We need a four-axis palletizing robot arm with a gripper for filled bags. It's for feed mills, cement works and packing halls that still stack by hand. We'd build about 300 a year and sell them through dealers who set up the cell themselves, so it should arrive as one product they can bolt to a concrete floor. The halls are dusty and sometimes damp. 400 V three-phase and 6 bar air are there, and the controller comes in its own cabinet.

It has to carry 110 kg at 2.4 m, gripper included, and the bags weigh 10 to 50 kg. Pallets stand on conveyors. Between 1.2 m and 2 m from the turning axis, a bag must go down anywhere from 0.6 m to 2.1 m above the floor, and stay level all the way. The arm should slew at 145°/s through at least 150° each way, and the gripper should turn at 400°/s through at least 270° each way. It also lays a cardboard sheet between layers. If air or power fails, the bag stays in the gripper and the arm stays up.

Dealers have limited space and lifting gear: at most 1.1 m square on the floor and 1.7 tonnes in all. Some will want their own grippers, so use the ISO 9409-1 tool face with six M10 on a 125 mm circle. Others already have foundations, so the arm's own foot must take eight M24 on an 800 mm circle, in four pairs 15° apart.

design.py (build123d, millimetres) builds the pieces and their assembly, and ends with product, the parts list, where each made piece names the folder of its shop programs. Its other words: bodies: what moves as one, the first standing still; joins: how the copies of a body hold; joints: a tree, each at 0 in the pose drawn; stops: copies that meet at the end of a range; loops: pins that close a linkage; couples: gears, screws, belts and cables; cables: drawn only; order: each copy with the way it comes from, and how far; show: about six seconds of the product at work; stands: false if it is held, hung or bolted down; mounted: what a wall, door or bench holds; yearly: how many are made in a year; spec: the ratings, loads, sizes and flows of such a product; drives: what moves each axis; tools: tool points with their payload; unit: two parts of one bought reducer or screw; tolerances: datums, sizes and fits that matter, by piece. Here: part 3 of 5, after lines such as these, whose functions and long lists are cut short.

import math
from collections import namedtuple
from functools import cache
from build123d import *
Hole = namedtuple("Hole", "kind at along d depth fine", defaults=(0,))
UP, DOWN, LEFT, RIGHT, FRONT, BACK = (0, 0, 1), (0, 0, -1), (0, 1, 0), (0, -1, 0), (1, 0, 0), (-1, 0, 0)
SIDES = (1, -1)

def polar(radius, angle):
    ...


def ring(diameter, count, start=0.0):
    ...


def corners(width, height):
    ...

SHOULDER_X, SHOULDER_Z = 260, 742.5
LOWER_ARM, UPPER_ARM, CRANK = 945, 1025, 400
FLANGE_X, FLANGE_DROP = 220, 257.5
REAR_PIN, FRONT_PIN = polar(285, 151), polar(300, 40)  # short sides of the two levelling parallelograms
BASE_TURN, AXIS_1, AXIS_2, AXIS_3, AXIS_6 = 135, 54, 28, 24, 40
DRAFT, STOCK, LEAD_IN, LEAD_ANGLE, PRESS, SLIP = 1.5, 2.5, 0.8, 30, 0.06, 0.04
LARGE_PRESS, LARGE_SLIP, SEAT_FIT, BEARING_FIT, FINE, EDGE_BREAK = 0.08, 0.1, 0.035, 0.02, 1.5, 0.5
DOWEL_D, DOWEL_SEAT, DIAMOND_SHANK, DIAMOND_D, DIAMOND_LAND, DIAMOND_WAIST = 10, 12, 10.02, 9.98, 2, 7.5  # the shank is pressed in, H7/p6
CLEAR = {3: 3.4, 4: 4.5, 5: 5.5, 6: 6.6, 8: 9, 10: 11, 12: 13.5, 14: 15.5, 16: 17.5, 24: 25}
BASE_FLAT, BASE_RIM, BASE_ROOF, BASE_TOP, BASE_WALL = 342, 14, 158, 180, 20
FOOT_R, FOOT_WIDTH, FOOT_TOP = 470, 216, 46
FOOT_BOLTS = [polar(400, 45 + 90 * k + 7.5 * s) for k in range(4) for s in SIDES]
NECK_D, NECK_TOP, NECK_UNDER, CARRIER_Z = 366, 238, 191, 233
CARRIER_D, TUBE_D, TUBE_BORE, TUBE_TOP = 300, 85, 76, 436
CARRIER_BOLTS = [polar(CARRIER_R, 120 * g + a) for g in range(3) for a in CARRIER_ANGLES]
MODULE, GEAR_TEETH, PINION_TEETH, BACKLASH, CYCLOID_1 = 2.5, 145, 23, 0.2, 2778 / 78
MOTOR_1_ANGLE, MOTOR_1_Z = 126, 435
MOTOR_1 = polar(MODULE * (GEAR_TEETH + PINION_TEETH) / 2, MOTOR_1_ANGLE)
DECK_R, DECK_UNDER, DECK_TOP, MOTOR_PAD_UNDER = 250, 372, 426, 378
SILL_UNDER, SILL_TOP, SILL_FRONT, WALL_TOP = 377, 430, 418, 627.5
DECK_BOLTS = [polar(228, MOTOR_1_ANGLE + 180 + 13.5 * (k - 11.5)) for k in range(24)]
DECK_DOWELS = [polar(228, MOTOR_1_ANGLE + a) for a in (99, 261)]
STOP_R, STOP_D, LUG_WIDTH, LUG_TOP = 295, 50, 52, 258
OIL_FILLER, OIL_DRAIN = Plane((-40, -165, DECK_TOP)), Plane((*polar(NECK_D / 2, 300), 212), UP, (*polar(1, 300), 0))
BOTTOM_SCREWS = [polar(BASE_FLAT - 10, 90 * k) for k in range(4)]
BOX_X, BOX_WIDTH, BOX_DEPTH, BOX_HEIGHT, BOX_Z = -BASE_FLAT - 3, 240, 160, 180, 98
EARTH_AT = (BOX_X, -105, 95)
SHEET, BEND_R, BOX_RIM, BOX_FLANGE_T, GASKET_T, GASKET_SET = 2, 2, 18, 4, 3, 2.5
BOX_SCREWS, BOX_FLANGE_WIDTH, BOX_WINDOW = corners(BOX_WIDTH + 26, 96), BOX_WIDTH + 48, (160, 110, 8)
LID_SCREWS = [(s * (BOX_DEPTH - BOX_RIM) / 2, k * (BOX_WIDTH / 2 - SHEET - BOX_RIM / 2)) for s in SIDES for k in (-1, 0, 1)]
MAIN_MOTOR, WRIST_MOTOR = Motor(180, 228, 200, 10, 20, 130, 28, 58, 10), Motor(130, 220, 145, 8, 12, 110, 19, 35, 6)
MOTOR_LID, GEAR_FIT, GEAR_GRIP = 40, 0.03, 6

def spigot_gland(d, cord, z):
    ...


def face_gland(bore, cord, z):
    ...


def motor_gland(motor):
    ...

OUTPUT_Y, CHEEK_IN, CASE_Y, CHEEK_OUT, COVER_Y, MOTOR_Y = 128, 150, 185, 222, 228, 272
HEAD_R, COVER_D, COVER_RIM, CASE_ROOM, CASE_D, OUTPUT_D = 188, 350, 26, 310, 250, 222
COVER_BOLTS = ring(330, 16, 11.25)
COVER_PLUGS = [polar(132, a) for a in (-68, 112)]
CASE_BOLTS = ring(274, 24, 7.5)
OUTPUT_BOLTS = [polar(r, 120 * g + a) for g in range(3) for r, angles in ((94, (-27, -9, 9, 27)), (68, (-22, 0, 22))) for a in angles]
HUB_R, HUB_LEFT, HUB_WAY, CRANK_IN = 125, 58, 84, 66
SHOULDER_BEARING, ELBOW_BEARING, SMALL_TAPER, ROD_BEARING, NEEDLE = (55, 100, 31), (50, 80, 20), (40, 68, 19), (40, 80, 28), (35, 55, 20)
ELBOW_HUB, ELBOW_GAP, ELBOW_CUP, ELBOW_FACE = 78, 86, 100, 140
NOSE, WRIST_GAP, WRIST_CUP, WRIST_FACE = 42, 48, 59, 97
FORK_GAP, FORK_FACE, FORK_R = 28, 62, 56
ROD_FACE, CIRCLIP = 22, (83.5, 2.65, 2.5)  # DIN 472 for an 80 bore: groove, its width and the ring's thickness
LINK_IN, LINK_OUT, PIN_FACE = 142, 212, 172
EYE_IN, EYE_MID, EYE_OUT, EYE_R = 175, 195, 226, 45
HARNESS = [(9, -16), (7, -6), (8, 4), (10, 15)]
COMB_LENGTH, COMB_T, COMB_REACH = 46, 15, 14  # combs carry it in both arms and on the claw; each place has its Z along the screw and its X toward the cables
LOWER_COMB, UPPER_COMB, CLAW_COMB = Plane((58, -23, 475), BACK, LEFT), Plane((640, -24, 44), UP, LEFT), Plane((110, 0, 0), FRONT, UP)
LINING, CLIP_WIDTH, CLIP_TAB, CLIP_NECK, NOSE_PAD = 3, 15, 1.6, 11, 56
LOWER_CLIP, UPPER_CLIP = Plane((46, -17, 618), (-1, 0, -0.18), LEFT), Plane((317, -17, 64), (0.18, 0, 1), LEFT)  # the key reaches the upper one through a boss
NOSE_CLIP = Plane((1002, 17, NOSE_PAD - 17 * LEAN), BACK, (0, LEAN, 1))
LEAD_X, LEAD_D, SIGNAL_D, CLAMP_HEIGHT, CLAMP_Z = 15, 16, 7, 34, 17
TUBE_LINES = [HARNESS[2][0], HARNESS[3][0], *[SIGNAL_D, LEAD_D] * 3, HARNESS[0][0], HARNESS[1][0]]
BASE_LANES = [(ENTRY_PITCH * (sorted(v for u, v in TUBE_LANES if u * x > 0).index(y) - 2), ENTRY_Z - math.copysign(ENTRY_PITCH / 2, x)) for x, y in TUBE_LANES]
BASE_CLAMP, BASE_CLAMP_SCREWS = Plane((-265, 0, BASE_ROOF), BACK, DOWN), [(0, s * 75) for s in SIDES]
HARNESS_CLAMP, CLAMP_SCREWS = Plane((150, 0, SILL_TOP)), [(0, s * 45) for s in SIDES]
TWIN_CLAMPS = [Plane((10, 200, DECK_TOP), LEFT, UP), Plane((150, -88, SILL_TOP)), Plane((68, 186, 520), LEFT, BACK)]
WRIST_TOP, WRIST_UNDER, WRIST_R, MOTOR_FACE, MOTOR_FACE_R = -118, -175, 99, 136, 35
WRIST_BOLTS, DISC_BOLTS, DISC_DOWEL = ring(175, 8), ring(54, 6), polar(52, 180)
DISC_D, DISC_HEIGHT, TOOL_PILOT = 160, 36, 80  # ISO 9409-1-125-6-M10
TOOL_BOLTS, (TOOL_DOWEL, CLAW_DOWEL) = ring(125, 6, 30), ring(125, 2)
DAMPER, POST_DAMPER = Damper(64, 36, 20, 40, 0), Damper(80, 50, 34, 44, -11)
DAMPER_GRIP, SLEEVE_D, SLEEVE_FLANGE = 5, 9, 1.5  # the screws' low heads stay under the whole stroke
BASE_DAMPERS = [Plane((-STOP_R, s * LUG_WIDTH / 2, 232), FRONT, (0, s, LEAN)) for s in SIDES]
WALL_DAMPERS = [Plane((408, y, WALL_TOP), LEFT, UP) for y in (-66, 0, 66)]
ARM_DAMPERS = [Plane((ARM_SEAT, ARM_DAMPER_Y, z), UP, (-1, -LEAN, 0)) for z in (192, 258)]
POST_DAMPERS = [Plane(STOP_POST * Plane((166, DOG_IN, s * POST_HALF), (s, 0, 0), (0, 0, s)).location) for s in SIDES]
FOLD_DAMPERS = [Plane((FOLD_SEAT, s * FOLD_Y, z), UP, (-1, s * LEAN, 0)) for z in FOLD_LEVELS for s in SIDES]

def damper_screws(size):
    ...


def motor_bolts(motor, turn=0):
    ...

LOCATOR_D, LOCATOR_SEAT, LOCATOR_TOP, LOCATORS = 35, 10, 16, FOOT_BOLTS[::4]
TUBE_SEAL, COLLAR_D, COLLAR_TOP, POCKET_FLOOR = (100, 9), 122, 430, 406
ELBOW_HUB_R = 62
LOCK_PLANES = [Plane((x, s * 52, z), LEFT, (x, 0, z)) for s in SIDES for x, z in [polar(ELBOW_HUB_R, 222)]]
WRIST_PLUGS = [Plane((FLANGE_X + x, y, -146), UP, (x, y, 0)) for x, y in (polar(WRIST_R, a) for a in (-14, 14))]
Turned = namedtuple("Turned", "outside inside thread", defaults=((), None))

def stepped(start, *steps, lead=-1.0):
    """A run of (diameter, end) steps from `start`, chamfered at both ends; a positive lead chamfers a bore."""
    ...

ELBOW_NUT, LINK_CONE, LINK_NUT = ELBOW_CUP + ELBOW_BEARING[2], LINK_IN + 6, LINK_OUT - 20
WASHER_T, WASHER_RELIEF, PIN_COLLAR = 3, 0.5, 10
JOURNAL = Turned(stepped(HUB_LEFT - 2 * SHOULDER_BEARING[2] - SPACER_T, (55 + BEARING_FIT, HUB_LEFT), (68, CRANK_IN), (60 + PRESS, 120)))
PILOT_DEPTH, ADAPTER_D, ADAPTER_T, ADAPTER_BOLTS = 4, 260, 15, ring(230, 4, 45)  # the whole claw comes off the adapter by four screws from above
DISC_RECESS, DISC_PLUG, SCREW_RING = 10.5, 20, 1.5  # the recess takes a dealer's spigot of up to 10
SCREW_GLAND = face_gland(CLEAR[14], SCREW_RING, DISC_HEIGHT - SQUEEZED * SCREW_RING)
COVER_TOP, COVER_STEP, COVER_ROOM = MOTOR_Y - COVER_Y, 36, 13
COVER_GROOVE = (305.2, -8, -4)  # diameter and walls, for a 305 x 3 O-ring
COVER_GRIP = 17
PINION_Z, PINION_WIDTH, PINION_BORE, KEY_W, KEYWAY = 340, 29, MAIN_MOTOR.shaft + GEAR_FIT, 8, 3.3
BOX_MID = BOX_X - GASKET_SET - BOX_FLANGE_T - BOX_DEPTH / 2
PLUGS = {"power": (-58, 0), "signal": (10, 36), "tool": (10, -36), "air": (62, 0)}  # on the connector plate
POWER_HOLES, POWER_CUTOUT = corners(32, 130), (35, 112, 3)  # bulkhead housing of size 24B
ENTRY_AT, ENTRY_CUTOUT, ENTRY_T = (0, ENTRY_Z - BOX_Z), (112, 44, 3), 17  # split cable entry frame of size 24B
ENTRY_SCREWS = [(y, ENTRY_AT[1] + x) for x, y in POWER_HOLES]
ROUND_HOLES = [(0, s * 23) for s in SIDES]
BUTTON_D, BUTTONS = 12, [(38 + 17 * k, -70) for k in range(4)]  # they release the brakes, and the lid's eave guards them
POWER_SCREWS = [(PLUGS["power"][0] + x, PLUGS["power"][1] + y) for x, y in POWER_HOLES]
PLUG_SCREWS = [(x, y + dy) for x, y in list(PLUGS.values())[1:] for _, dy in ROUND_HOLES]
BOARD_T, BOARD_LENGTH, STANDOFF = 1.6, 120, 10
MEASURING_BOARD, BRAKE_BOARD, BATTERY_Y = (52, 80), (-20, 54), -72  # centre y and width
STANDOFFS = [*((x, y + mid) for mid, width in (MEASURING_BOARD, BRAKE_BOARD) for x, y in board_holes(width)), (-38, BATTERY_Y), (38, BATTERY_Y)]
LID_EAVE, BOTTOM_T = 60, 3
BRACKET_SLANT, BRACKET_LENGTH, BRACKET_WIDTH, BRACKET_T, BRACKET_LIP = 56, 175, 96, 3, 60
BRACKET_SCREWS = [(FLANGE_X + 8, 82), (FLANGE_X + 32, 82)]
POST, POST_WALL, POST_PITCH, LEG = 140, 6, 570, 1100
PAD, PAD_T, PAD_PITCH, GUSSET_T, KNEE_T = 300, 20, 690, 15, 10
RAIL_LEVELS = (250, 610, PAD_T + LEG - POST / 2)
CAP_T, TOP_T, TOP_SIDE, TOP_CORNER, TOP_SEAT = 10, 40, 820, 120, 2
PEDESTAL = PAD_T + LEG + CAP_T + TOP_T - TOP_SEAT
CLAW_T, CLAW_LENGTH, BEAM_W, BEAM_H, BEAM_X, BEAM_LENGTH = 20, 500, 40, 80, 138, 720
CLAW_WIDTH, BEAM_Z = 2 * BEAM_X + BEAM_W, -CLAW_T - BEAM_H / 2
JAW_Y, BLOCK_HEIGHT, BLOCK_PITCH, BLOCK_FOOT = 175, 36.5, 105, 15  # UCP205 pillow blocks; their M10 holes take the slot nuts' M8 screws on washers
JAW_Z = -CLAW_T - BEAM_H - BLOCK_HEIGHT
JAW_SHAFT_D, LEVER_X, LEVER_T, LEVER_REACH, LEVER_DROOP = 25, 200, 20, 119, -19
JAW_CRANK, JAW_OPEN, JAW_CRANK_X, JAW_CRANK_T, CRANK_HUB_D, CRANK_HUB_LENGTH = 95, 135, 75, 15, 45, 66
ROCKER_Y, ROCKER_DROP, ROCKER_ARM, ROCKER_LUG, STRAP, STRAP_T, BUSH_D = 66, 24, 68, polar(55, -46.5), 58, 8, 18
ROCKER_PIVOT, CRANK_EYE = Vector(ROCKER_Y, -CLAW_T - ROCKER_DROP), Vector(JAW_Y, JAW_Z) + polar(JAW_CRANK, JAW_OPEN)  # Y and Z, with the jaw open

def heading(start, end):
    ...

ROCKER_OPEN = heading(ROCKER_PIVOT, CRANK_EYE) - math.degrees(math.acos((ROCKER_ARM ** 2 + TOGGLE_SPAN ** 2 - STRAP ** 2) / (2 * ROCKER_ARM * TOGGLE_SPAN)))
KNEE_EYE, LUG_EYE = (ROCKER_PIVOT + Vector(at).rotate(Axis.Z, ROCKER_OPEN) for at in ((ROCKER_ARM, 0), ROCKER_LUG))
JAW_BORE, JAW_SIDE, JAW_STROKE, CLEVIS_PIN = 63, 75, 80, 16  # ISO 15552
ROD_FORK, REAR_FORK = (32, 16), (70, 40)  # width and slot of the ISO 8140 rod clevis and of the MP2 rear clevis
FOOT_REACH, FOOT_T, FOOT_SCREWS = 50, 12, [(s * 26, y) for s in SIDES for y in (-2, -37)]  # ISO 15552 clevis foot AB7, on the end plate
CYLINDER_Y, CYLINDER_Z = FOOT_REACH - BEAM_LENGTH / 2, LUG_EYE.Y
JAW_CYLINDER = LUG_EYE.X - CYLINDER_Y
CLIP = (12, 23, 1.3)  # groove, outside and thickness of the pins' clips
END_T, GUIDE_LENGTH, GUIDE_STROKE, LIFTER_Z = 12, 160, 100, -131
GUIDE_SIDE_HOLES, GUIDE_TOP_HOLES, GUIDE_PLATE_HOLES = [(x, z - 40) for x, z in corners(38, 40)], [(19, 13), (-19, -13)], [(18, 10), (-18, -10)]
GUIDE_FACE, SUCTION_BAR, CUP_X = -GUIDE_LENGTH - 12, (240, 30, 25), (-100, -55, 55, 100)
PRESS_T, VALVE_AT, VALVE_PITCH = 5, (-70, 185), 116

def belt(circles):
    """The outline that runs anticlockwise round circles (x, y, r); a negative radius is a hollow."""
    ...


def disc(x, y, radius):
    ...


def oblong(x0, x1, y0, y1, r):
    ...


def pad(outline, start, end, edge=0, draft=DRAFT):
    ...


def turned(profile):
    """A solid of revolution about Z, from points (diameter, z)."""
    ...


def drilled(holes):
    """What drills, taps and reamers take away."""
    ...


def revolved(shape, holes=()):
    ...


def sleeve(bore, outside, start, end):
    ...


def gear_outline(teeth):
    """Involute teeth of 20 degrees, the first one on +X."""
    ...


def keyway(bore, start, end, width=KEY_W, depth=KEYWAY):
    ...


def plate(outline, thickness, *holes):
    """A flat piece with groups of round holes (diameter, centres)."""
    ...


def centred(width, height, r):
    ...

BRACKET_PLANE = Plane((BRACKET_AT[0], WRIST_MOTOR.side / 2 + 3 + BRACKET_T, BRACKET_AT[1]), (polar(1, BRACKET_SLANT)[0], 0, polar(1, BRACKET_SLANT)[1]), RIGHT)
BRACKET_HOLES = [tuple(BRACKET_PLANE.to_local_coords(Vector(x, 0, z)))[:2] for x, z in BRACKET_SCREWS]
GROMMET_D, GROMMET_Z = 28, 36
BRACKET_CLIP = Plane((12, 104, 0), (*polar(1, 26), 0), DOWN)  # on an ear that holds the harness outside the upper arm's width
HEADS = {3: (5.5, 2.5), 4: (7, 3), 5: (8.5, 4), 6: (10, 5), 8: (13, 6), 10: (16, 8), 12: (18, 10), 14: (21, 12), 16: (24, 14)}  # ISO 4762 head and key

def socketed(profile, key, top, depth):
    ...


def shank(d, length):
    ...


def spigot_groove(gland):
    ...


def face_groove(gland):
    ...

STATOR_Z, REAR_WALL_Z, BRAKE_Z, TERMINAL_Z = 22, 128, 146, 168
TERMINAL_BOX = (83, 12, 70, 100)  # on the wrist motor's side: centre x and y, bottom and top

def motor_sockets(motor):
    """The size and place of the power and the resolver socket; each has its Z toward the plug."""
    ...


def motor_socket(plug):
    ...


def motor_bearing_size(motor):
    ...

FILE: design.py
def motor_housing(motor):
    end, (journal, seat, width) = motor.length - MOTOR_LID, motor_bearing_size(motor)
    with BuildPart() as housing:
        with BuildSketch():
            RectangleRounded(motor.side, motor.side, motor.side / 6)
            with Locations(*motor_bolts(motor)):
                Circle(CLEAR[motor.screw] / 2, mode=Mode.SUBTRACT)
        extrude(amount=motor.flange)
        with BuildSketch(Plane.XY.offset(motor.flange)) as body:
            Rectangle(motor.side - 4, motor.side - 4)
            with Locations(*ring(motor.circle + 30, 4, 45)):
                Circle(motor.screw + 17, mode=Mode.SUBTRACT)
            fillet(body.vertices(), 4)
        extrude(amount=end - motor.flange)
        add(sleeve(0, motor.spigot - LARGE_SLIP, -5, 0))
        add(spigot_groove(motor_gland(motor)), mode=Mode.SUBTRACT)
        if motor == WRIST_MOTOR:
            x, y, bottom, top = TERMINAL_BOX
            add(pad(oblong(x - 34, x + 16, y - 30, y + 30, 5), bottom, top, 2, draft=0))
            add([plane * motor_socket(plug) for plug, plane in motor_sockets(motor)])
        else:
            add(pad(oblong(-26, 26, 60, motor.side / 2 + 6, 5), 60, TERMINAL_Z, draft=0))  # duct for the windings' leads
        room = 0.82 * motor.side
        add(turned([(0, -6), (journal + 1, -6), (journal + 1, 2), (seat, 2), (seat, STATOR_Z), (room, STATOR_Z), (room, REAR_WALL_Z - 2), (seat, REAR_WALL_Z - 2),
                    (seat, REAR_WALL_Z + width), (journal + 1, REAR_WALL_Z + width), (journal + 1, BRAKE_Z), (room, BRAKE_Z), (room, end), (0, end)]), mode=Mode.SUBTRACT)
    return housing.part


def motor_bearing(motor):
    journal, seat, width = motor_bearing_size(motor)
    return sleeve(journal + 0.05, seat, 0.05, width - 0.05)


def motor_stator(motor):
    bore, outside = 0.5 * motor.side, 0.82 * motor.side
    return turned([(bore + 6, 26), (outside - 12, 26), (outside - 12, 38), (outside, 38), (outside, 110), (outside - 12, 110), (outside - 12, 122),
                   (bore + 6, 122), (bore + 6, 110), (bore, 110), (bore, 38), (bore + 6, 38)])


def shaft_thread(motor):
    return [Hole("tap", (0, 0, -motor.reach), UP, motor.centre, 2 * motor.centre)]


def motor_rotor(motor):
    journal, magnets = motor_bearing_size(motor)[0], 0.5 * motor.side - 1.5
    with BuildPart() as rotor:
        add(revolved(Turned(stepped(-motor.reach, (motor.shaft, -6), (journal, 18), (journal + 6, 38), (magnets, 110), (journal + 6, REAR_WALL_Z),
                                    (journal, motor.length - MOTOR_LID - 4), (14, motor.length - 20)))))
        add(keyway(motor.shaft, 3 - motor.reach, -18, KEY_W - 0.04, KEYWAY - 0.3))
        add(drilled(shaft_thread(motor)), mode=Mode.SUBTRACT)
    return rotor.part


def motor_brake(motor):
    bore, outside, end = motor_bearing_size(motor)[0] + 1, 0.72 * motor.side, motor.length - MOTOR_LID - 2
    return turned([(bore, BRAKE_Z), (outside, BRAKE_Z), (outside, end - 12), (outside - 14, end - 12), (outside - 14, end - 6), (outside, end - 6), (outside, end), (bore, end)])


def motor_resolver(motor):
    return sleeve(15, 52, motor.length - MOTOR_LID - 2, motor.length - 20)


def motor_cover(motor):
    start = motor.length - MOTOR_LID
    corner, edge = (30, 28) if motor == WRIST_MOTOR else (22, 7)  # the wrist's is domed, so that the upper arm clears it while axis 3's damper gives
    with BuildPart() as cover:
        with BuildSketch(Plane.XY.offset(start)) as outline:
            RegularPolygon(motor.side / 2 - 3, 8, major_radius=False, rotation=22.5)
            fillet(outline.vertices(), corner)
        extrude(amount=MOTOR_LID)
        fillet(cover.faces().sort_by(Axis.Z)[-1].edges(), edge)
        if motor == WRIST_MOTOR:
            add(pad(oblong(30, motor.side / 2 + 3, -42, 2, 4), start + 2, motor.length - 2, 2, draft=0))  # pad for the hose bracket
            add(drilled(BRACKET_THREADS), mode=Mode.SUBTRACT)
        else:
            add(pad(oblong(-43, 43, 30, motor.side / 2 + 6, 3), start, motor.length - 8, 2, draft=0))  # terminal box
            add(pad(oblong(-43, 43, motor.side / 2 - 2, motor.side / 2 + 6, 3), TERMINAL_Z, start, draft=0))
            add([plane * motor_socket(plug) for plug, plane in motor_sockets(motor)])
            add(Pos(-26, 0, motor.length) * socketed([(0, -1), (13, -1), (13, 2), (11, 3), (0, 3)], 5, 3, 2.5))  # plug of the leak test's port
        add(sleeve(0, 0.7 * motor.side, start, motor.length - 9), mode=Mode.SUBTRACT)
    return cover.part


BRACKET_THREADS = [Hole("tap", (WRIST_MOTOR.side / 2 + 3, FLANGE_X - x, z - WRIST_TOP), BACK, 6, 12) for x, z in BRACKET_SCREWS]

# Cycloidal reducers: case with its pin ring, output carrier and input gear
CARRIER_THREADS = [Hole("tap", (x, y, CARRIER_Z), UP, 16, 30) for x, y in CARRIER_BOLTS]
RING_UNDER, DECK_GRIP, GEAR_Z, CARRIER_GLAND = 302, 50, 342, face_gland(140, 3, CARRIER_Z)
PLUG_ANGLE = 94.5
RING_PLUG = Plane((*polar(DECK_R - 1, PLUG_ANGLE), 324), UP, (*polar(1, PLUG_ANGLE), 0))
LEVEL_WAY = Hole("flat", (*polar(231, PLUG_ANGLE), 324), (*polar(-39, PLUG_ANGLE), 36), 8, 60)  # oil runs out here when it stands halfway up the gears' teeth
SUMP_WAY = Hole("flat", (*polar(100, 300), 340), (*polar(-44, 300), -104), 10, 114)
RING_THREADS = [Hole("tap", tuple(RING_PLUG.origin), tuple(-RING_PLUG.z_dir), 16, 13, FINE)]


def make_slewing_case():
    with BuildPart() as case:
        add(turned([(0, NECK_TOP + 3), (NECK_D, NECK_TOP + 3), (NECK_D + 6, NECK_TOP + 6), (NECK_D + 10, RING_UNDER), (2 * DECK_R - 8, RING_UNDER),
                    (2 * DECK_R, RING_UNDER + 4), (2 * DECK_R, DECK_UNDER - 10), (2 * DECK_R - 8, DECK_UNDER), (0, DECK_UNDER)]))
        add(pad(disc(*MOTOR_1, 74), DECK_UNDER, RING_UNDER + 12, 10))
        add(turned([(0, NECK_TOP), (301, NECK_TOP), (301, 266), (286, 266), (286, 302), (301, 302), (301, 337), (384, 337), (384, DECK_UNDER), (0, DECK_UNDER)]), mode=Mode.SUBTRACT)
        add(Pos(*MOTOR_1) * sleeve(0, 74, 337, DECK_UNDER), mode=Mode.SUBTRACT)
        with PolarLocations(NECK_D / 2 + 10, 18):
            add(sleeve(0, 38, 258, RING_UNDER - 6), mode=Mode.SUBTRACT)
        add(drilled([Hole("flat", (x, y, RING_UNDER), UP, 20, DECK_UNDER - RING_UNDER - DECK_GRIP) for x, y in DECK_BOLTS]), mode=Mode.SUBTRACT)
        add(drilled([Hole("flat", (x, y, RING_UNDER), UP, CLEAR[12], 72) for x, y in DECK_BOLTS]), mode=Mode.SUBTRACT)
        add(drilled([Hole("flat", (x, y, DECK_UNDER), DOWN, 10.02, 14) for x, y in DECK_DOWELS] + RING_THREADS), mode=Mode.SUBTRACT)
        add([RING_PLUG * sleeve(0, 28, 0, 5), *drilled([LEVEL_WAY])], mode=Mode.SUBTRACT)
    return case.part


def make_slewing_carrier():
    shape = Turned(stepped(CARRIER_Z, (CARRIER_D - LARGE_SLIP, 265.9), (285.9, 302.1), (CARRIER_D, 335)), stepped(CARRIER_Z, (121, 300), (133, 316), (121, 335), lead=1))
    return revolved(shape, [*CARRIER_THREADS, SUMP_WAY]) - face_groove(CARRIER_GLAND)


def make_centre_gear():
    with BuildPart() as gear:
        extrude(Pos(0, 0, GEAR_Z) * gear_outline(GEAR_TEETH), 25, dir=UP)
        add(sleeve(150, 330, GEAR_Z + 10, GEAR_Z + 25), mode=Mode.SUBTRACT)
        add(revolved(Turned(stepped(250, (120.9, 300.1), (132.9, 315.9), (120.9, GEAR_Z + 5)))))
        add(sleeve(0, 96, 240, 380), mode=Mode.SUBTRACT)
    return gear.part


CASE_GRIP, OUTPUT_GRIP, CASE_GLAND = 38, 29, spigot_gland(CASE_D, 3, CASE_Y - 7)
OUTPUT_GLAND, HUB_GLAND = face_gland(208, 3, OUTPUT_Y), face_gland(100, 3, OUTPUT_Y)  # outside and inside the screws, whose holes carry oil


def make_shoulder_case():
    shape = Turned(stepped(CHEEK_IN, (CASE_D - LARGE_SLIP, CASE_Y), (295, CASE_Y + CASE_GRIP), (CASE_D, 234)), stepped(CHEEK_IN, (223, 177), (214, 205), (223, 234), lead=1))
    return revolved(shape, [Hole("flat", (x, y, CASE_Y), UP, CLEAR[12], 40) for x, y in CASE_BOLTS]) - spigot_groove(CASE_GLAND)


def make_shoulder_output():
    shape = Turned(stepped(OUTPUT_Y, (OUTPUT_D - LARGE_SLIP, 176.9), (213.9, 205.1), (OUTPUT_D, 234)))
    return revolved(shape, [Hole("flat", (0, 0, 234), DOWN, 42.1, 60), *(Hole("flat", (x, y, 234), DOWN, 20, 234 - OUTPUT_Y - OUTPUT_GRIP) for x, y in OUTPUT_BOLTS),
                            *(Hole("drill", (x, y, OUTPUT_Y), UP, CLEAR[12], OUTPUT_GRIP + 1) for x, y in OUTPUT_BOLTS)]) - [face_groove(OUTPUT_GLAND), face_groove(HUB_GLAND)]


def input_gear(motor, d, length):
    """The reducer's input gear, keyed on the motor's shaft and drawn against its shoulder by a centre screw."""
    with BuildPart() as gear:
        add(revolved(Turned(stepped(-length, (d, -6)))))
        add(turned([(0, -length), *stepped(-length, (HEADS[motor.centre][0] + 2, -motor.reach - GEAR_GRIP), (CLEAR[motor.centre], -motor.reach - 0.5),
                                          (motor.shaft + GEAR_FIT, -6), lead=0.5), (0, -6)]), mode=Mode.SUBTRACT)
        add(keyway(motor.shaft, -motor.reach, 0), mode=Mode.SUBTRACT)
    return gear.part


DISC_FACE, WRIST_GRIP = DISC_HEIGHT - FLANGE_DROP, 24
WRIST_GLAND, DISC_GLAND = spigot_gland(160, 2, WRIST_UNDER + 8), face_gland(131, 2, DISC_FACE)
OUTPUT_THREADS = [Hole("tap", (x, y, DISC_FACE), UP, 14, 18) for x, y in DISC_BOLTS]


def make_wrist_case():
    shape = Turned(stepped(-217, (160, WRIST_UNDER - WRIST_GRIP), (190, WRIST_UNDER), (160 - LARGE_SLIP, -156)), stepped(-217, (141, -196), (132, -178), (141, -156), lead=1))
    return revolved(shape, [Hole("flat", (x, y, WRIST_UNDER), DOWN, CLEAR[8], 26) for x, y in WRIST_BOLTS]) - spigot_groove(WRIST_GLAND)


def make_wrist_output():
    with BuildPart() as output:
        add(revolved(Turned(stepped(DISC_FACE, (140 - SLIP, -196.1), (131.9, -177.9), (140, -158), lead=-0.5)), [Hole("flat", (0, 0, -158), DOWN, 32.1, 34), *OUTPUT_THREADS]))
        add(drilled([Hole("flat", (0, 0, DISC_FACE), UP, 24, 32), Hole("flat", (*DISC_DOWEL, DISC_FACE), UP, 10.02, 14)]), mode=Mode.SUBTRACT)
        add(face_groove(DISC_GLAND), mode=Mode.SUBTRACT)
    return output.part


def panel_part(width):
    """The flange of a panel connector, with its two screw holes; its own gasket is part of it"""
    return plate(centred(width, 60, 6), 4, (CLEAR[5], ROUND_HOLES))


def make_power_connector():
    with BuildPart() as plug:
        add(plate(centred(44, 140, 4), 4, (CLEAR[4], POWER_HOLES)))
        add(pad(centred(34, 110, 3), 0, -22, draft=0))
        add(pad(centred(44, 120, 6), 4, 32, 2, draft=0))
        add(pad(centred(43, 119, 8), 32, 104, 4, 0.5))
        add(sleeve(0, 40, 96, 130))
    return plug.part


def make_round_connector():
    with BuildPart() as plug:
        add(panel_part(38))
        add(revolved(Turned(stepped(-18, (26, 16), (33, 36), (27, 66), (20, 80)))))
    return plug.part


def make_air_inlet():
    with BuildPart() as fitting:
        add(panel_part(34))
        add(revolved(Turned(stepped(-22, (22, 4), (28, 16), (22, 38)))))
        add(sleeve(0, 12.7, -23, 39), mode=Mode.SUBTRACT)
    return fitting.part


def make_brake_button():
    return turned([(0, -20), (10, -20), (10, -12), (BUTTON_D, -12), (BUTTON_D, 0), (15, 0), (14, 1.5), (9, 1.5), (9, 1), (0, 1)])


def make_button_nut():
    with BuildPart() as nut:
        with BuildSketch():
            RegularPolygon(7, 6, major_radius=False)
            Circle(BUTTON_D / 2, mode=Mode.SUBTRACT)
        extrude(amount=3)
    return nut.part


def make_battery():
    with BuildPart() as pack:
        add(plate(centred(86, 36, 4), BOARD_T, (3.2, [(x, 0) for x, _ in STANDOFFS[-2:]])))
        add(pad(centred(64, 36, 4), BOARD_T, 36, 3, draft=0))
    return pack.part


def make_grommet():
    return turned([(21, -3), (35, -3), (35, 0), (GROMMET_D, 0), (GROMMET_D, BRACKET_T), (31, BRACKET_T), (27, BRACKET_T + 14), (21, BRACKET_T + 14)])


def make_tube_grommet():
    return turned([(68, -18), (TUBE_BORE - 1, -18), (TUBE_BORE + 0.4, -16), (TUBE_BORE + 0.4, 0), (TUBE_D + 1, 0), (TUBE_D, 4), (74, 4), (68, 0)])


def block_clamp(length, height, lines, screw, screws):
    with BuildPart() as clamp:
        Box(24, length, height, align=(Align.CENTER, Align.CENTER, Align.MIN))
        fillet(clamp.edges().filter_by(Axis.Z), 5)
        add(drilled([Hole("flat", (-12, y, z), FRONT, d + 0.2, 25) for d, y, z in lines]), mode=Mode.SUBTRACT)
        add(drilled([Hole("flat", (x, y, 0), UP, CLEAR[screw], height + 2) for x, y in screws]), mode=Mode.SUBTRACT)
        if height > CLAMP_HEIGHT:
            add(drilled([Hole("flat", (x, y, height), DOWN, 2 * screw, height - CLAMP_HEIGHT) for x, y in screws]), mode=Mode.SUBTRACT)
    return clamp.part


def make_harness_clamp():
    return block_clamp(112, CLAMP_HEIGHT, [(d, y, CLAMP_Z) for d, y in HARNESS], 8, CLAMP_SCREWS)


def make_base_clamp():
    return block_clamp(170, 62, [(d, y, BASE_ROOF - z) for d, (y, z) in zip(TUBE_LINES, BASE_LANES)], 6, BASE_CLAMP_SCREWS)


def make_twin_clamp():
    return block_clamp(56, CLAMP_HEIGHT, [(LEAD_D, LEAD_X, CLAMP_Z), (SIGNAL_D, -LEAD_X, CLAMP_Z)], 6, [(0, 0)])


def clip_eye(d):
    return d / 2 + CLIP_NECK, 0, d / 2 + LINING


def lined_clip(d):
    x, _, z = clip_eye(d)
    with BuildPart() as clip:
        add(plate(oblong(-7, x, -6, 6, 2), CLIP_TAB, (CLEAR[5], [(0, 0)])))
        extrude(Plane.XZ * disc(x, z, z - 0.2), CLIP_WIDTH / 2, both=True)
        extrude(Plane.XZ * disc(x, z, d / 2), CLIP_WIDTH / 2, both=True, mode=Mode.SUBTRACT)
    return clip.part


def make_entry_frame():
    lines = [(d, [(-y, z - BOX_Z)]) for d, (y, z) in zip(TUBE_LINES, BASE_LANES)]
    return plate(Pos(*ENTRY_AT) * centred(147, 58, 5), ENTRY_T, (CLEAR[5], ENTRY_SCREWS), *lines)


def make_pillow_block():
    with BuildPart() as block:
        extrude(belt([(0, 0, 34), (36, BLOCK_HEIGHT - 8, 3), (-36, BLOCK_HEIGHT - 8, 3)]), 13, both=True)
        with Locations((0, BLOCK_HEIGHT - BLOCK_FOOT / 2)):
            Box(140, BLOCK_FOOT, 38)
        add(turned([(0, -20), (40, -20), (40, -8), (46, -8), (46, 8), (40, 8), (40, 20), (0, 20)]), mode=Mode.SUBTRACT)
        add(drilled([Hole("flat", (s * BLOCK_PITCH / 2, BLOCK_HEIGHT, 0), RIGHT, CLEAR[10], BLOCK_FOOT + 1) for s in SIDES]), mode=Mode.SUBTRACT)
    return block.part


INSERT_THREAD = Hole("tap", (17, 0, 17.5), BACK, 6, 5)


def make_block_insert():
    return revolved(Turned(stepped(-12, (34, -7.97), (45.94, 7.97), (34, 22)), stepped(-12, (JAW_SHAFT_D, 22), lead=0.5)), [INSERT_THREAD])


def clevis(size, z, start, end):
    """A fork round a pin along X at height z, open at `start` and with the slot's floor at `end`."""
    width, gap = size
    root = end + math.copysign(12, end - z)
    with BuildPart() as fork:
        extrude(Plane.YZ * belt([(0, z, abs(start - z)), (14, root, 2), (-14, root, 2)][::1 if end > z else -1]), width / 2, both=True)
        with Locations((0, 0, z)):
            Box(gap, 50, 2 * abs(end - z), mode=Mode.SUBTRACT)
            Cylinder(CLEVIS_PIN / 2, width, rotation=(0, 90, 0), mode=Mode.SUBTRACT)
    return fork.part


def make_clevis_foot():
    with BuildPart() as foot:
        add(Pos(0, 0, -FOOT_REACH) * plate(oblong(-33.5, 33.5, -44.5, 5.5, 5), FOOT_T, (CLEAR[8], FOOT_SCREWS)))
        extrude(Plane.YZ * belt([(0, 0, 14), (-38, -42, 3), (0, -42, 3)]), 8, both=True)
        extrude(Plane.YZ * disc(0, 0, 15), REAR_FORK[1] / 2 - 0.55, both=True)
        extrude(Plane.YZ * disc(0, 0, CLEVIS_PIN / 2), REAR_FORK[1], both=True, mode=Mode.SUBTRACT)
    return foot.part


def clevis_pin(fork):
    width, d = fork[0], CLEVIS_PIN - 0.06
    return revolved(Turned(stepped(-3, (22, 0), (d, width + 0.2), (CLIP[0], width + 0.25 + CLIP[2]), (d, width + 5))))


def make_pin_clip():
    groove, outside, thickness = CLIP
    return sleeve(groove, outside, 0, thickness) - keyway(outside, 0, thickness, 0.85 * groove)


def make_rod_circlip():
    groove, _, thickness = CIRCLIP
    with BuildPart() as clip:
        with BuildSketch():
            Circle(groove / 2)
            with Locations((1.5, 0)):
                Circle(groove / 2 - 5.5, mode=Mode.SUBTRACT)
            with Locations(*[polar(groove / 2 - 4.5, s * 20) for s in SIDES]):
                Circle(4)
                Circle(1.5, mode=Mode.SUBTRACT)
            Polygon((0, 0), polar(groove, -14), polar(groove, 14), align=None, mode=Mode.SUBTRACT)
        extrude(amount=thickness)
    return clip.part


def make_slot_nut():
    """z = 0 is the face of the beam, and the slot runs along Y."""
    with BuildPart() as nut:
        with BuildSketch(Plane.XZ):
            half = [(3.9, -0.3), (3.9, -4), (9.5, -4), (9.5, -6.8), (5.3, -11)]
            Polygon(*half[::-1], *[(-x, z) for x, z in half], align=None)
        extrude(amount=11, both=True)
        add(sleeve(0, 8, -12, 0), mode=Mode.SUBTRACT)
    return nut.part


PISTON_BACK, PISTON_FRONT, BARREL_END = 70, 100, 153 + JAW_STROKE


def make_jaw_barrel():
    with BuildPart() as tube:
        add(clevis(REAR_FORK, 0, -16, 21))
        add([pad(centred(size, size, r), a, b, draft=0) for size, r, a, b in ((JAW_SIDE, 9, 21, 65), (JAW_SIDE - 5, 18, 65, BARREL_END - 33), (JAW_SIDE, 9, BARREL_END - 33, BARREL_END))])
        add(sleeve(0, 45, BARREL_END, BARREL_END + 28))
        add([sleeve(0, JAW_BORE, PISTON_BACK, PISTON_FRONT + JAW_STROKE), sleeve(0, 20.06, PISTON_FRONT, BARREL_END + 28)], mode=Mode.SUBTRACT)
    return tube.part


def make_jaw_piston():
    with BuildPart() as piston:
        add([sleeve(0, JAW_BORE - 0.06, PISTON_BACK, PISTON_FRONT), sleeve(0, 20, PISTON_FRONT, JAW_CYLINDER - 64), sleeve(0, 26, JAW_CYLINDER - 64, JAW_CYLINDER - 40)])
        add(clevis(ROD_FORK, JAW_CYLINDER, JAW_CYLINDER + 17, JAW_CYLINDER - 32))
    return piston.part


GUIDE_THREADS = [Hole("tap", (x, y, 0), DOWN, 6, 12) for x, y in GUIDE_TOP_HOLES]
SLIDE_THREADS = [Hole("tap", (x, y, GUIDE_FACE), UP, 6, 11) for x, y in GUIDE_PLATE_HOLES]


def make_guide_body():
    with BuildPart() as body:
        add(pad(centred(93, 42, 4), 0, -GUIDE_LENGTH, draft=0))
        with Locations(*corners(16, 42), *corners(66, 42)):
            Box(4, 6, 3 * GUIDE_LENGTH, mode=Mode.SUBTRACT)  # grooves for the reed switches
        add(turned([(0, -15), (25, -15), (25, -35 - GUIDE_STROKE), (12.06, -35 - GUIDE_STROKE), (12.06, -GUIDE_LENGTH), (0, -GUIDE_LENGTH)]), mode=Mode.SUBTRACT)
        add(drilled([Hole("flat", (s * 34, 0, 0), DOWN, 16.06, GUIDE_LENGTH + 1) for s in SIDES]), mode=Mode.SUBTRACT)
        add(drilled([Hole("flat", (x, 21, z), RIGHT, CLEAR[6], 43) for x, z in GUIDE_SIDE_HOLES] + GUIDE_THREADS), mode=Mode.SUBTRACT)
    return body.part


def make_guide_slide():
    with BuildPart() as slide:
        add(pad(centred(91, 38, 4), GUIDE_FACE, GUIDE_FACE + 11, draft=0))
        add(turned([(0, -15), (24.94, -15), (24.94, -35), (12, -35), (12, GUIDE_FACE + 5), (0, GUIDE_FACE + 5)]))
        add([Pos(s * 34, 0) * sleeve(0, 16, GUIDE_FACE + 5, -4) for s in SIDES])
        add(drilled(SLIDE_THREADS), mode=Mode.SUBTRACT)
    return slide.part


def make_suction_cup():
    return turned([(4, 7), (10, 7), (10, 0), (17, 0), (17, -8), (13, -9), (24, -14), (14, -18), (32, -26), (29, -26), (4, -16)])


def make_vacuum_fitting():
    return turned([(4, -8), (12, -8), (12, 0), (16, 0), (16, 12), (10, 12), (10, 15), (6.1, 15), (6.1, 2), (4, 2)])


def make_gallery_plug():
    return socketed([*shank(12, 8), (17, 0), (17, 3), (0, 3)], 6, 3, 5)


def make_valve_block():
    with BuildPart() as valves:
        add(plate(centred(VALVE_PITCH + 16, 70, 4), 18, (CLEAR[6], [(s * VALVE_PITCH / 2, 0) for s in SIDES])))
        with GridLocations(20, 0, 5, 1):
            add(pad(centred(18, 96, 2), 18, 52, 1.5, draft=0))
            add(pad(oblong(-8, 8, 22, 46, 2), 52, 70, 1.5, draft=0))
    return valves.part


# ======================================================================== where each copy stands
FLOOR = Location()
BASE = Pos(0, 0, PEDESTAL) * Rot(0, 0, BASE_TURN)
FRAME = BASE * Rot(0, 0, AXIS_1)
SHOULDER = FRAME * Pos(SHOULDER_X, 0, SHOULDER_Z)
LOWER, CRANK_ARM = SHOULDER * Rot(0, AXIS_2, 0), SHOULDER * Rot(0, AXIS_3, 0)
ELBOW = LOWER * Pos(0, 0, LOWER_ARM) * Rot(0, -AXIS_2, 0)
UPPER = ELBOW * Rot(0, AXIS_3, 0)
WRIST = UPPER * Pos(UPPER_ARM, 0, 0) * Rot(0, -AXIS_3, 0)
SPINDLE = WRIST * Pos(FLANGE_X, 0, 0)
TOOL = SPINDLE * Pos(0, 0, -FLANGE_DROP) * Rot(0, 0, AXIS_6)
CLAW = TOOL * Pos(0, 0, -ADAPTER_T)
FORKS = [CRANK_ARM * Pos(-CRANK, 0, 0), UPPER * Pos(-CRANK, 0, 0)]
PARALLEL_ROD = FORKS[0] * Rot(0, AXIS_2 - AXIS_3 - 90, 0)
EYES = [link * Pos(x, 0, z) for link, (x, z) in ((SHOULDER, REAR_PIN), (ELBOW, REAR_PIN), (ELBOW, FRONT_PIN), (WRIST, FRONT_PIN))]
PIN_BODIES, EYE_BODIES, FORK_BODIES = ["frame", "link", "link", "wrist"], ["lower rod"] * 2 + ["upper rod"] * 2, ["crank", "upper arm"]
BOX = BASE * Pos(BOX_MID, 0, BOX_Z)
BOX_FLOOR, BOX_LID = BOX * Pos(0, 0, -BOX_HEIGHT / 2), BOX * Pos(0, 0, BOX_HEIGHT / 2 + GASKET_SET)
BOX_FRONT = BASE * Plane((BOX_X - GASKET_SET, 0, BOX_Z), RIGHT, BACK).location
PANEL = BOX * Plane((-BOX_DEPTH / 2, 0, 0), RIGHT, BACK).location * Rot(0, 0, 180)
EARTH = BASE * Plane(EARTH_AT, LEFT, BACK).location
BRACKET = WRIST * BRACKET_PLANE.location
GROMMET = BRACKET * Pos(BRACKET_LENGTH + BRACKET_T, 0, GROMMET_Z) * Rot(0, 90, 0)
OVER = Rot(180, 0, 0)


def outward(link, side, y=0):
    """On a link's pivot, y from the middle plane, with Z pointing out to that side."""
    return link * Rot(-90 * side, 0, 0) * Pos(0, 0, y)


def pair(link, y=0):
    return [outward(link, s, y) for s in SIDES]


def spots(places, points, z, turn=FLOOR):
    return [at * Pos(x, y, z) * turn for at in places for x, y in points]


def on(bodies, places):
    places = places if isinstance(places, list) else [places]
    return list(zip(bodies if isinstance(bodies, list) else [bodies] * len(places), places))


def each(bodies, count):
    return [body for body in bodies for _ in range(count)]


def in_gland(gland, *places):
    return [place * Pos(0, 0, gland.z) for place in places]


def at_eyes(y):
    return [outward(eye, -1, y) for eye in EYES]


QUARTERS = [Rot(0, 0, 90 * k) for k in range(4)]
MOTORS = [FRAME * Pos(*MOTOR_1, MOTOR_1_Z) * Rot(0, 0, MOTOR_1_ANGLE + 180), outward(SHOULDER, -1, MOTOR_Y) * Rot(0, 0, 180), outward(SHOULDER, 1, MOTOR_Y)]
MOTOR_6, ROTORS = SPINDLE * Pos(0, 0, WRIST_TOP) * Rot(0, 0, 90), ["rotor 1", "rotor 2", "rotor 3"]
MOTOR_BODIES = ["frame"] * 3 + ["wrist"]
SOCKETS = [[place * plane.location for _, plane in motor_sockets(motor)] for place, motor in zip([*MOTORS, MOTOR_6], [MAIN_MOTOR] * 3 + [WRIST_MOTOR])]
OUTPUTS, OUTPUT_BODIES = [outward(CRANK_ARM, 1), outward(LOWER, -1)], ["crank", "lower arm"]
DAMPER_GROUPS = [("ground", BASE, BASE_DAMPERS), ("frame", FRAME, WALL_DAMPERS), ("lower arm", LOWER, ARM_DAMPERS + FOLD_DAMPERS)]
DAMPERS = [link * plane.location for _, link, planes in DAMPER_GROUPS for plane in planes]
DAMPER_BODIES, POSTS = [body for body, _, planes in DAMPER_GROUPS for _ in planes], [FRAME * plane.location for plane in POST_DAMPERS]
DAMPER_SCREWS = on(each(DAMPER_BODIES, 2), spots(DAMPERS, damper_screws(DAMPER), 0)) + on("frame", spots(POSTS, damper_screws(POST_DAMPER), 0))
COMBS, COMB_BODIES = [LOWER * LOWER_COMB.location, UPPER * UPPER_COMB.location, TOOL * CLAW_COMB.location], ["lower arm", "upper arm", "claw"]
LOCKS = [UPPER * plane.location for plane in LOCK_PLANES]
CLIPS = on(["lower arm", "upper arm", "upper arm", "wrist"], [link * plane.location for link, plane in ((LOWER, LOWER_CLIP), (UPPER, UPPER_CLIP), (UPPER, NOSE_CLIP), (BRACKET, BRACKET_CLIP))])
TWINS = [FRAME * plane.location for plane in TWIN_CLAMPS]
HALVES, JAW_BODIES = [CLAW, CLAW * Rot(0, 0, 180)], ["jaw 1", "jaw 2"]
PIVOTS = [half * Plane((0, JAW_Y, JAW_Z), LEFT, FRONT).location for half in HALVES]
BLOCKS = [pivot * Pos(0, 0, s * BEAM_X) for pivot in PIVOTS for s in SIDES]
JAWS = [pivot * Rot(0, 0, LEVER_DROOP) for pivot in PIVOTS]
HUBS = [jaw * turn * Pos(0, 0, LEVER_X + LEVER_T) for jaw in JAWS for turn in (FLOOR, OVER)]
CYLINDERS = [half * Plane((JAW_CRANK_X, CYLINDER_Y, CYLINDER_Z), FRONT, LEFT).location for half in HALVES]
BARRELS, PISTONS = ["barrel 1", "barrel 2"], ["piston 1", "piston 2"]
ROCKER_BODIES, STRAP_BODIES = ["rocker 1", "rocker 2"], ["straps 1", "straps 2"]

ROCKERS, KNEES = ([half * Plane.YZ.offset(JAW_CRANK_X).location * Pos(at) * Rot(0, 0, turn) for half in HALVES]
                  for at, turn in ((ROCKER_PIVOT, ROCKER_OPEN), (KNEE_EYE, heading(KNEE_EYE, CRANK_EYE))))
ROCKER_BLOCKS = spots(HALVES, [(JAW_CRANK_X, ROCKER_Y)], -CLAW_T, OVER)
TRUNNIONS, CLEVISES = ([ram * Pos(-fork[0] / 2, 0, z) * Rot(0, 90, -90) for ram in CYLINDERS] for fork, z in ((REAR_FORK, 0), (ROD_FORK, JAW_CYLINDER)))
LONG_PINS = on(BARRELS, TRUNNIONS) + on("claw", spots(ROCKERS, [(0, 0)], -REAR_FORK[0] / 2, QUARTERS[2]))
SHORT_PINS = on(PISTONS, CLEVISES) + on(STRAP_BODIES * 2, [pin for x in (0, STRAP) for pin in spots(KNEES, [(x, 0)], -ROD_FORK[0] / 2, QUARTERS[1])])
CRANK_HUBS = [jaw * Pos(0, 0, JAW_CRANK_X - CRANK_HUB_LENGTH / 2) for jaw in JAWS]
BLOCK_BOLTS = spots(HALVES, [(s * BEAM_X, JAW_Y + t * BLOCK_PITCH / 2) for s in SIDES for t in SIDES], -CLAW_T - BEAM_H, OVER)
ENDS = [half * Plane((0, BEAM_LENGTH / 2, BEAM_Z), BACK, LEFT).location for half in HALVES]
GUIDES = [CLAW * Pos(0, 0, -CLAW_T) * Rot(0, 0, 90), *(half * Pos(0, BEAM_LENGTH / 2 + END_T + 21, LIFTER_Z) for half in HALVES)]
SLIDE_BODIES, SUCTION_BARS = ["presser", "lifter 1", "lifter 2"], [guide * Pos(0, 0, GUIDE_FACE) for guide in GUIDES[1:]]
MOTOR_BEARINGS = [Pos(0, 0, 2), Pos(0, 0, REAR_WALL_Z)]
SHOULDER_BEARINGS = [outward(LOWER, 1, y) for y in (JOURNAL.outside[0][1], HUB_LEFT - SHOULDER_BEARING[2])]
LINK_BEARINGS = [outward(ELBOW, -1, y) for y in (LINK_CONE, LINK_NUT - SMALL_TAPER[2])]
ROD_BEARINGS = [outward(fork, 1, -ROD_BEARING[2] / 2) for fork in FORKS]
NEEDLE_Y = EYE_MID - NEEDLE[2] / 2

COPIES = {  # each piece's copies: the body that carries it, and its place
    "Foot plate": on("ground", [q * Pos(PAD_PITCH / 2, PAD_PITCH / 2) for q in QUARTERS]),
    "Leg": on("ground", [q * Pos(POST_PITCH / 2, POST_PITCH / 2, PAD_T) * Rot(0, 0, 180) for q in QUARTERS]),
    "Foot gusset": on("ground", [q * Pos(POST_PITCH / 2, POST_PITCH / 2, PAD_T) * t * Pos(POST / 2, GUSSET_T / 2) * Rot(90, 0, 0) for q in QUARTERS for t in QUARTERS[:2]]),
    "Rail": on("ground", [q * Pos((POST - POST_PITCH) / 2, POST_PITCH / 2, z) * Rot(0, 90, 0) for q in QUARTERS for z in RAIL_LEVELS]),
    "Knee gusset": on("ground", [QUARTERS[k] * Pos(0, POST_PITCH / 2, RAIL_LEVELS[2] - POST / 2) * t * Pos((POST - POST_PITCH) / 2, KNEE_T / 2) * Rot(90, 0, 0)
                                 for k in (0, 1, 3) for t in QUARTERS[::2]]),
    "Cap plate": on("ground", Pos(0, 0, PAD_T + LEG)),
    "Top plate": on("ground", BASE * Pos(0, 0, TOP_SEAT - TOP_T)),
    "Guide sleeve": on("ground", spots([BASE], LOCATORS, 0)),
    "Base": on("ground", BASE),
    "Foot washer": on("ground", spots([BASE], FOOT_BOLTS, FOOT_TOP - 2)),
    "Foot bolt": on("ground", spots([BASE], FOOT_BOLTS, FOOT_TOP + 2)),
    "Bottom plate": on("ground", BASE * Pos(0, 0, BASE_RIM - BOTTOM_T)),
    "Bottom screw": on("ground", spots([BASE], BOTTOM_SCREWS, BASE_RIM - BOTTOM_T, OVER)),
    "Cable tube": on("ground", BASE),
    "Tube grommet": on("ground", BASE * Pos(0, 0, TUBE_TOP)),
    "Washer plate": on("ground", [BASE * Rot(0, 0, 120 * k) * Pos(0, 0, NECK_UNDER - WASHER_T) for k in range(3)]),
    "Carrier screw": on("ground", spots([BASE], CARRIER_BOLTS, NECK_UNDER - WASHER_T, OVER)),
    "Slewing carrier": on("ground", BASE),
    "Carrier O-ring": on("ground", in_gland(CARRIER_GLAND, BASE)),
    "Slewing case": on("frame", FRAME),
    "Centre gear": on("centre gear", FRAME * Rot(0, 0, MOTOR_1_ANGLE + 180 / GEAR_TEETH)),
    "Frame": on("frame", FRAME),
    "Dowel": on("frame", FRAME * Pos(*DECK_DOWELS[0], DECK_UNDER - DOWEL_SEAT)),
    "Diamond pin": on("frame", FRAME * Pos(*DECK_DOWELS[1], DECK_UNDER + DOWEL_SEAT) * Rot(0, 0, heading(*map(Vector, DECK_DOWELS))) * OVER)
    + on("claw", [TOOL * Pos(*DISC_DOWEL, DISC_HEIGHT - DOWEL_SEAT), TOOL * Pos(*TOOL_DOWEL, -DOWEL_SEAT), CLAW * Pos(*CLAW_DOWEL, DOWEL_SEAT) * OVER]),
    "Deck screw": on("frame", spots([FRAME], DECK_BOLTS, DECK_UNDER - DECK_GRIP, OVER)),
    "Tube seal": on("frame", [FRAME * Pos(0, 0, z) * OVER for z in (DECK_UNDER + 10, COLLAR_TOP)]),
    "Stop pin": on("frame", FRAME * Pos(STOP_R, 0, SILL_TOP)),
    "Harness clamp": on("frame", FRAME * HARNESS_CLAMP.location),
    "Clamp screw": on("frame", spots([FRAME * HARNESS_CLAMP.location], CLAMP_SCREWS, CLAMP_HEIGHT)),
    "Base clamp": on("ground", BASE * BASE_CLAMP.location),
    "Twin clamp": on("frame", TWINS),
    "Small clamp screw": on("frame", spots(TWINS, [(0, 0)], CLAMP_HEIGHT)) + on("ground", spots([BASE * BASE_CLAMP.location], BASE_CLAMP_SCREWS, CLAMP_HEIGHT)),
    "Motor housing": on("frame", MOTORS),
    "Motor stator": on("frame", MOTORS),
    "Motor rotor": on(ROTORS, MOTORS),
    "Motor bearing": on("frame", [motor * at for motor in MOTORS for at in MOTOR_BEARINGS]),
    "Motor brake": on("frame", MOTORS),
    "Motor resolver": on("frame", MOTORS),
    "Motor cover": on("frame", MOTORS),
    "Motor O-ring": on("frame", in_gland(motor_gland(MAIN_MOTOR), *MOTORS)),
    "Motor screw": on("frame", spots(MOTORS, motor_bolts(MAIN_MOTOR), MAIN_MOTOR.flange)),
    "Pinion": on("rotor 1", MOTORS[0] * Pos(0, 0, PINION_Z - MOTOR_1_Z)),
    "Pinion washer": on("rotor 1", MOTORS[0] * Pos(0, 0, -MAIN_MOTOR.reach - GEAR_GRIP)),
    "Gear screw": on(ROTORS, spots(MOTORS, [(0, 0)], -MAIN_MOTOR.reach - GEAR_GRIP, OVER)),
    "Shoulder case": on("frame", pair(SHOULDER)),
    "Shoulder output": on(OUTPUT_BODIES, OUTPUTS),
    "Shoulder input gear": on(ROTORS[:0:-1], MOTORS[:0:-1]),
    "Case O-ring": on("frame", in_gland(CASE_GLAND, *pair(SHOULDER))),
    "Output O-ring": on(OUTPUT_BODIES, in_gland(OUTPUT_GLAND, *OUTPUTS)),
    "Hub O-ring": on(OUTPUT_BODIES, in_gland(HUB_GLAND, *OUTPUTS)),
    "Case screw": on("frame", spots(pair(SHOULDER), CASE_BOLTS, CASE_Y + CASE_GRIP)),
    "Output screw": on(each(OUTPUT_BODIES, len(OUTPUT_BOLTS)), spots(OUTPUTS, OUTPUT_BOLTS, OUTPUT_Y + OUTPUT_GRIP)),
    "Shoulder cover": on("frame", pair(SHOULDER, COVER_Y)),
    "Cover O-ring": on("frame", pair(SHOULDER, COVER_Y + sum(COVER_GROOVE[1:]) / 2)),
    "Cover screw": on("frame", spots(pair(SHOULDER, COVER_Y), COVER_BOLTS, COVER_GRIP)),
    "Oil plug": on("frame", [*spots(pair(SHOULDER, COVER_Y), COVER_PLUGS, COVER_STEP), FRAME * RING_PLUG.location]),
    "Pipe plug": on("frame", FRAME * OIL_FILLER.offset(-0.5).location) + on("ground", BASE * OIL_DRAIN.offset(-0.5).location),
    "Lower arm": on("lower arm", LOWER),
    "Crank": on("crank", CRANK_ARM),
    "Journal": on("crank", OUTPUTS[0]),
    "Shoulder bearing outer": on("lower arm", SHOULDER_BEARINGS),
    "Shoulder bearing inner": on("crank", SHOULDER_BEARINGS),
    "Inner spacer": on("crank", SHOULDER_BEARINGS[0] * Pos(0, 0, SHOULDER_BEARING[2])),
    "Damper": on(DAMPER_BODIES, DAMPERS),
    "Post damper": on("frame", POSTS),
    "Damper sleeve": DAMPER_SCREWS,
    "Damper screw": [(body, place * Pos(0, 0, DAMPER_GRIP)) for body, place in DAMPER_SCREWS],
    "Upper arm": on("upper arm", UPPER),
    "Cable comb": on(COMB_BODIES, [comb * Pos(0, COMB_T / 2) * Rot(90, 0, 0) for comb in COMBS]),
    "Comb sleeve": on(COMB_BODIES, COMBS),
    "Comb screw": on(COMB_BODIES, spots(COMBS, [(0, 0)], COMB_LENGTH + SLEEVE_FLANGE)),
    "Conduit clip": CLIPS[:2],
    "Bundle clip": CLIPS[2:],
    "Clip screw": [(body, clip * Pos(0, 0, CLIP_TAB)) for body, clip in CLIPS],
    "Elbow shaft": on("upper arm", outward(UPPER, 1, ELBOW_HUB)),
    "Link shaft": on("upper arm", outward(UPPER, -1, ELBOW_HUB)),
    "Shaft lock screw": on("upper arm", [lock * Pos(0, 0, 45 - ELBOW_HUB_R) for lock in LOCKS]),
    "Elbow seal": on("lower arm", pair(ELBOW, ELBOW_GAP + 2)),
    "Elbow bearing outer": on("lower arm", pair(ELBOW, ELBOW_CUP)),
    "Elbow bearing inner": on("upper arm", pair(ELBOW, ELBOW_CUP)),
    "Elbow nut": on("upper arm", pair(ELBOW, ELBOW_NUT)),
    "Elbow cap": on("lower arm", outward(ELBOW, 1, ELBOW_FACE)),
    "Link shaft seal": on("lower arm", outward(ELBOW, -1, ELBOW_FACE - 1) * OVER),
    "Parallel rod": on("parallel rod", PARALLEL_ROD),
    "Rod bearing outer": on("parallel rod", ROD_BEARINGS),
    "Rod bearing inner": on(FORK_BODIES, ROD_BEARINGS),
    "Rod circlip": on("parallel rod", [outward(fork, 1, ROD_BEARING[2] / 2) for fork in FORKS]),
    "Fork shaft": on(FORK_BODIES, [outward(fork, 1) for fork in FORKS]),
    "Fork sleeve": on(FORK_BODIES, [outward(fork, -1) for fork in FORKS]),
    "Fork screw": on(FORK_BODIES, [outward(fork, -1, FORK_FACE + 5) for fork in FORKS]),
    "Link": on("link", ELBOW),
    "Link bearing outer": on("link", LINK_BEARINGS),
    "Link bearing inner": on("upper arm", LINK_BEARINGS),
    "Pivot seal": on(EYE_BODIES, at_eyes(EYE_IN)) + on("link", outward(ELBOW, -1, LINK_IN)),
    "Pivot nut": on("upper arm", [*pair(WRIST, WRIST_CUP + SMALL_TAPER[2]), outward(ELBOW, -1, LINK_NUT)]),
    "Sealing cap": on(EYE_BODIES, at_eyes(EYE_OUT - 8)) + on("link", outward(ELBOW, -1, LINK_OUT - 8)) + on("wrist", pair(WRIST, WRIST_FACE - 8)),
    "Lower rod": on("lower rod", EYES[0] * Rot(0, AXIS_2 - 90, 0) * Pos(0, -EYE_MID, 0)),
    "Upper rod": on("upper rod", EYES[2] * Rot(0, AXIS_3, 0) * Pos(0, -EYE_MID, 0)),
    "Rod pin": on(PIN_BODIES, at_eyes(PIN_FACE)),
    "Support washer": on(PIN_BODIES * 2, at_eyes(NEEDLE_Y - WASHER_T) + [eye * OVER for eye in at_eyes(NEEDLE_Y + NEEDLE[2] + WASHER_T)]),
    "Needle bearing outer": on(EYE_BODIES, at_eyes(NEEDLE_Y)),
    "Needle bearing inner": on(PIN_BODIES, at_eyes(NEEDLE_Y)),
    "Rod nut": on(PIN_BODIES, at_eyes(NEEDLE_Y + NEEDLE[2] + WASHER_T)),
    "Wrist housing": on("wrist", WRIST),
    "Wrist plug": on("wrist", [WRIST * p.location * Pos(0, 0, -0.5) for p in WRIST_PLUGS]),
    "Wrist shaft": on("upper arm", pair(WRIST, NOSE)),
    "Wrist seal": on("wrist", pair(WRIST, WRIST_GAP + 1)),
    "Wrist bearing outer": on("wrist", pair(WRIST, WRIST_CUP)),
    "Wrist bearing inner": on("upper arm", pair(WRIST, WRIST_CUP)),
    "Wrist case": on("wrist", SPINDLE),
    "Wrist output": on("claw", SPINDLE * Rot(0, 0, AXIS_6)),
    "Wrist input gear": on("rotor 6", MOTOR_6),
    "Wrist gear screw": on("rotor 6", MOTOR_6 * Pos(0, 0, -WRIST_MOTOR.reach - GEAR_GRIP) * OVER),
    "Wrist case screw": on("wrist", spots([SPINDLE], WRIST_BOLTS, WRIST_UNDER - WRIST_GRIP, OVER)),
    "Wrist case O-ring": on("wrist", in_gland(WRIST_GLAND, SPINDLE)),
    "Wrist motor housing": on("wrist", MOTOR_6),
    "Wrist motor stator": on("wrist", MOTOR_6),
    "Wrist motor rotor": on("rotor 6", MOTOR_6),
    "Wrist motor bearing": on("wrist", [MOTOR_6 * at for at in MOTOR_BEARINGS]),
    "Wrist motor brake": on("wrist", MOTOR_6),
    "Wrist motor resolver": on("wrist", MOTOR_6),
    "Wrist motor cover": on("wrist", MOTOR_6),
    "Wrist motor O-ring": on("wrist", in_gland(motor_gland(WRIST_MOTOR), MOTOR_6)),
    "Wrist motor screw": on("wrist", spots([MOTOR_6], motor_bolts(WRIST_MOTOR), WRIST_MOTOR.flange)),
    "Power plug": on("frame", [sockets[0] for sockets in SOCKETS[:3]]),
    "Wrist power plug": on("wrist", SOCKETS[3][0]),
    "Resolver plug": on(MOTOR_BODIES, [sockets[1] for sockets in SOCKETS]),
    "Hose bracket": on("wrist", BRACKET),
    "Bracket screw": on("wrist", spots([BRACKET], BRACKET_HOLES, 0, OVER)),
    "Grommet": on("wrist", GROMMET),
    "Disc O-ring": on("claw", in_gland(DISC_GLAND, SPINDLE)),
    "Turning disc": on("claw", TOOL),
    "Disc plug": on("claw", TOOL * Pos(0, 0, DISC_RECESS + 0.5) * OVER),
    "Screw O-ring": on("claw", spots([TOOL], DISC_BOLTS, SCREW_GLAND.z)),
    "Disc screw": on("claw", spots([TOOL], DISC_BOLTS, DISC_RECESS + 14.5, OVER)),
    "Box trough": on("ground", BOX_FLOOR),
    "Box flange": on("ground", BOX_FRONT),
    "Entry frame": on("ground", BOX_FRONT * Pos(0, 0, -ENTRY_T)),
    "Entry screw": on("ground", spots([BOX_FRONT], ENTRY_SCREWS, -ENTRY_T, OVER)),
    "Box rim": on("ground", BOX_LID * Pos(0, 0, -GASKET_SET - SHEET)),
    "Box gasket": on("ground", BOX_FRONT * Pos(0, 0, -GASKET_SET)),
    "Lid gasket": on("ground", BOX_LID * Pos(0, 0, -GASKET_SET)),
    "Box lid": on("ground", BOX_LID),
    "Connector plate": on("ground", PANEL),
    "Clinch nut": on("ground", spots([BOX_LID], LID_SCREWS, -GASKET_SET - SHEET, OVER) + spots([PANEL], PLUG_SCREWS, 0, OVER) + spots([BOX_FRONT], ENTRY_SCREWS, BOX_FLANGE_T))
    + on("wrist", CLIPS[3][1] * Pos(0, 0, -BRACKET_T) * OVER),
    "Sheet screw": on("ground", spots([BOX_LID], LID_SCREWS, SHEET) + spots([PANEL], PLUG_SCREWS, SHEET + 4)),
    "Connector nut": on("ground", spots([PANEL], POWER_SCREWS, 0, OVER)),
    "Connector screw": on("ground", spots([PANEL], POWER_SCREWS, SHEET + 4)),
    "Box screw": on("ground", spots([BOX_FRONT], BOX_SCREWS, BOX_FLANGE_T)),
    "Earth lug": on("ground", EARTH),
    "Earth screw": on("ground", EARTH * Pos(0, 0, 1)),
    "Standoff": on("ground", spots([BOX_FLOOR], STANDOFFS, 0)),
    "Measuring board": on("ground", BOX_FLOOR * Pos(0, MEASURING_BOARD[0], STANDOFF)),
    "Brake board": on("ground", BOX_FLOOR * Pos(0, BRAKE_BOARD[0], STANDOFF)),
    "Battery": on("ground", BOX_FLOOR * Pos(0, BATTERY_Y, STANDOFF)),
    "Board screw": on("ground", spots([BOX_FLOOR], STANDOFFS, STANDOFF + BOARD_T)),
    "Power connector": on("ground", PANEL * Pos(*PLUGS["power"], SHEET)),
    "Round connector": on("ground", spots([PANEL], [PLUGS["signal"], PLUGS["tool"]], SHEET)),
    "Air inlet": on("ground", PANEL * Pos(*PLUGS["air"], SHEET)),
    "Brake button": on("ground", spots([PANEL], BUTTONS, SHEET)),
    "Button nut": on("ground", spots([PANEL], BUTTONS, 0, OVER)),
    "Adapter": on("claw", TOOL),
    "Adapter screw": on("claw", spots([TOOL], ADAPTER_BOLTS, 0)),
    "Claw plate": on("claw", CLAW * Pos(0, 0, -CLAW_T)),
    "Tool screw": on("claw", spots([TOOL], TOOL_BOLTS, -ADAPTER_T, OVER)),
    "Beam": on("claw", [half * Pos(BEAM_X, 0, BEAM_Z) * Rot(90, 0, 0) for half in HALVES]),
    "End plate": on("claw", ENDS),
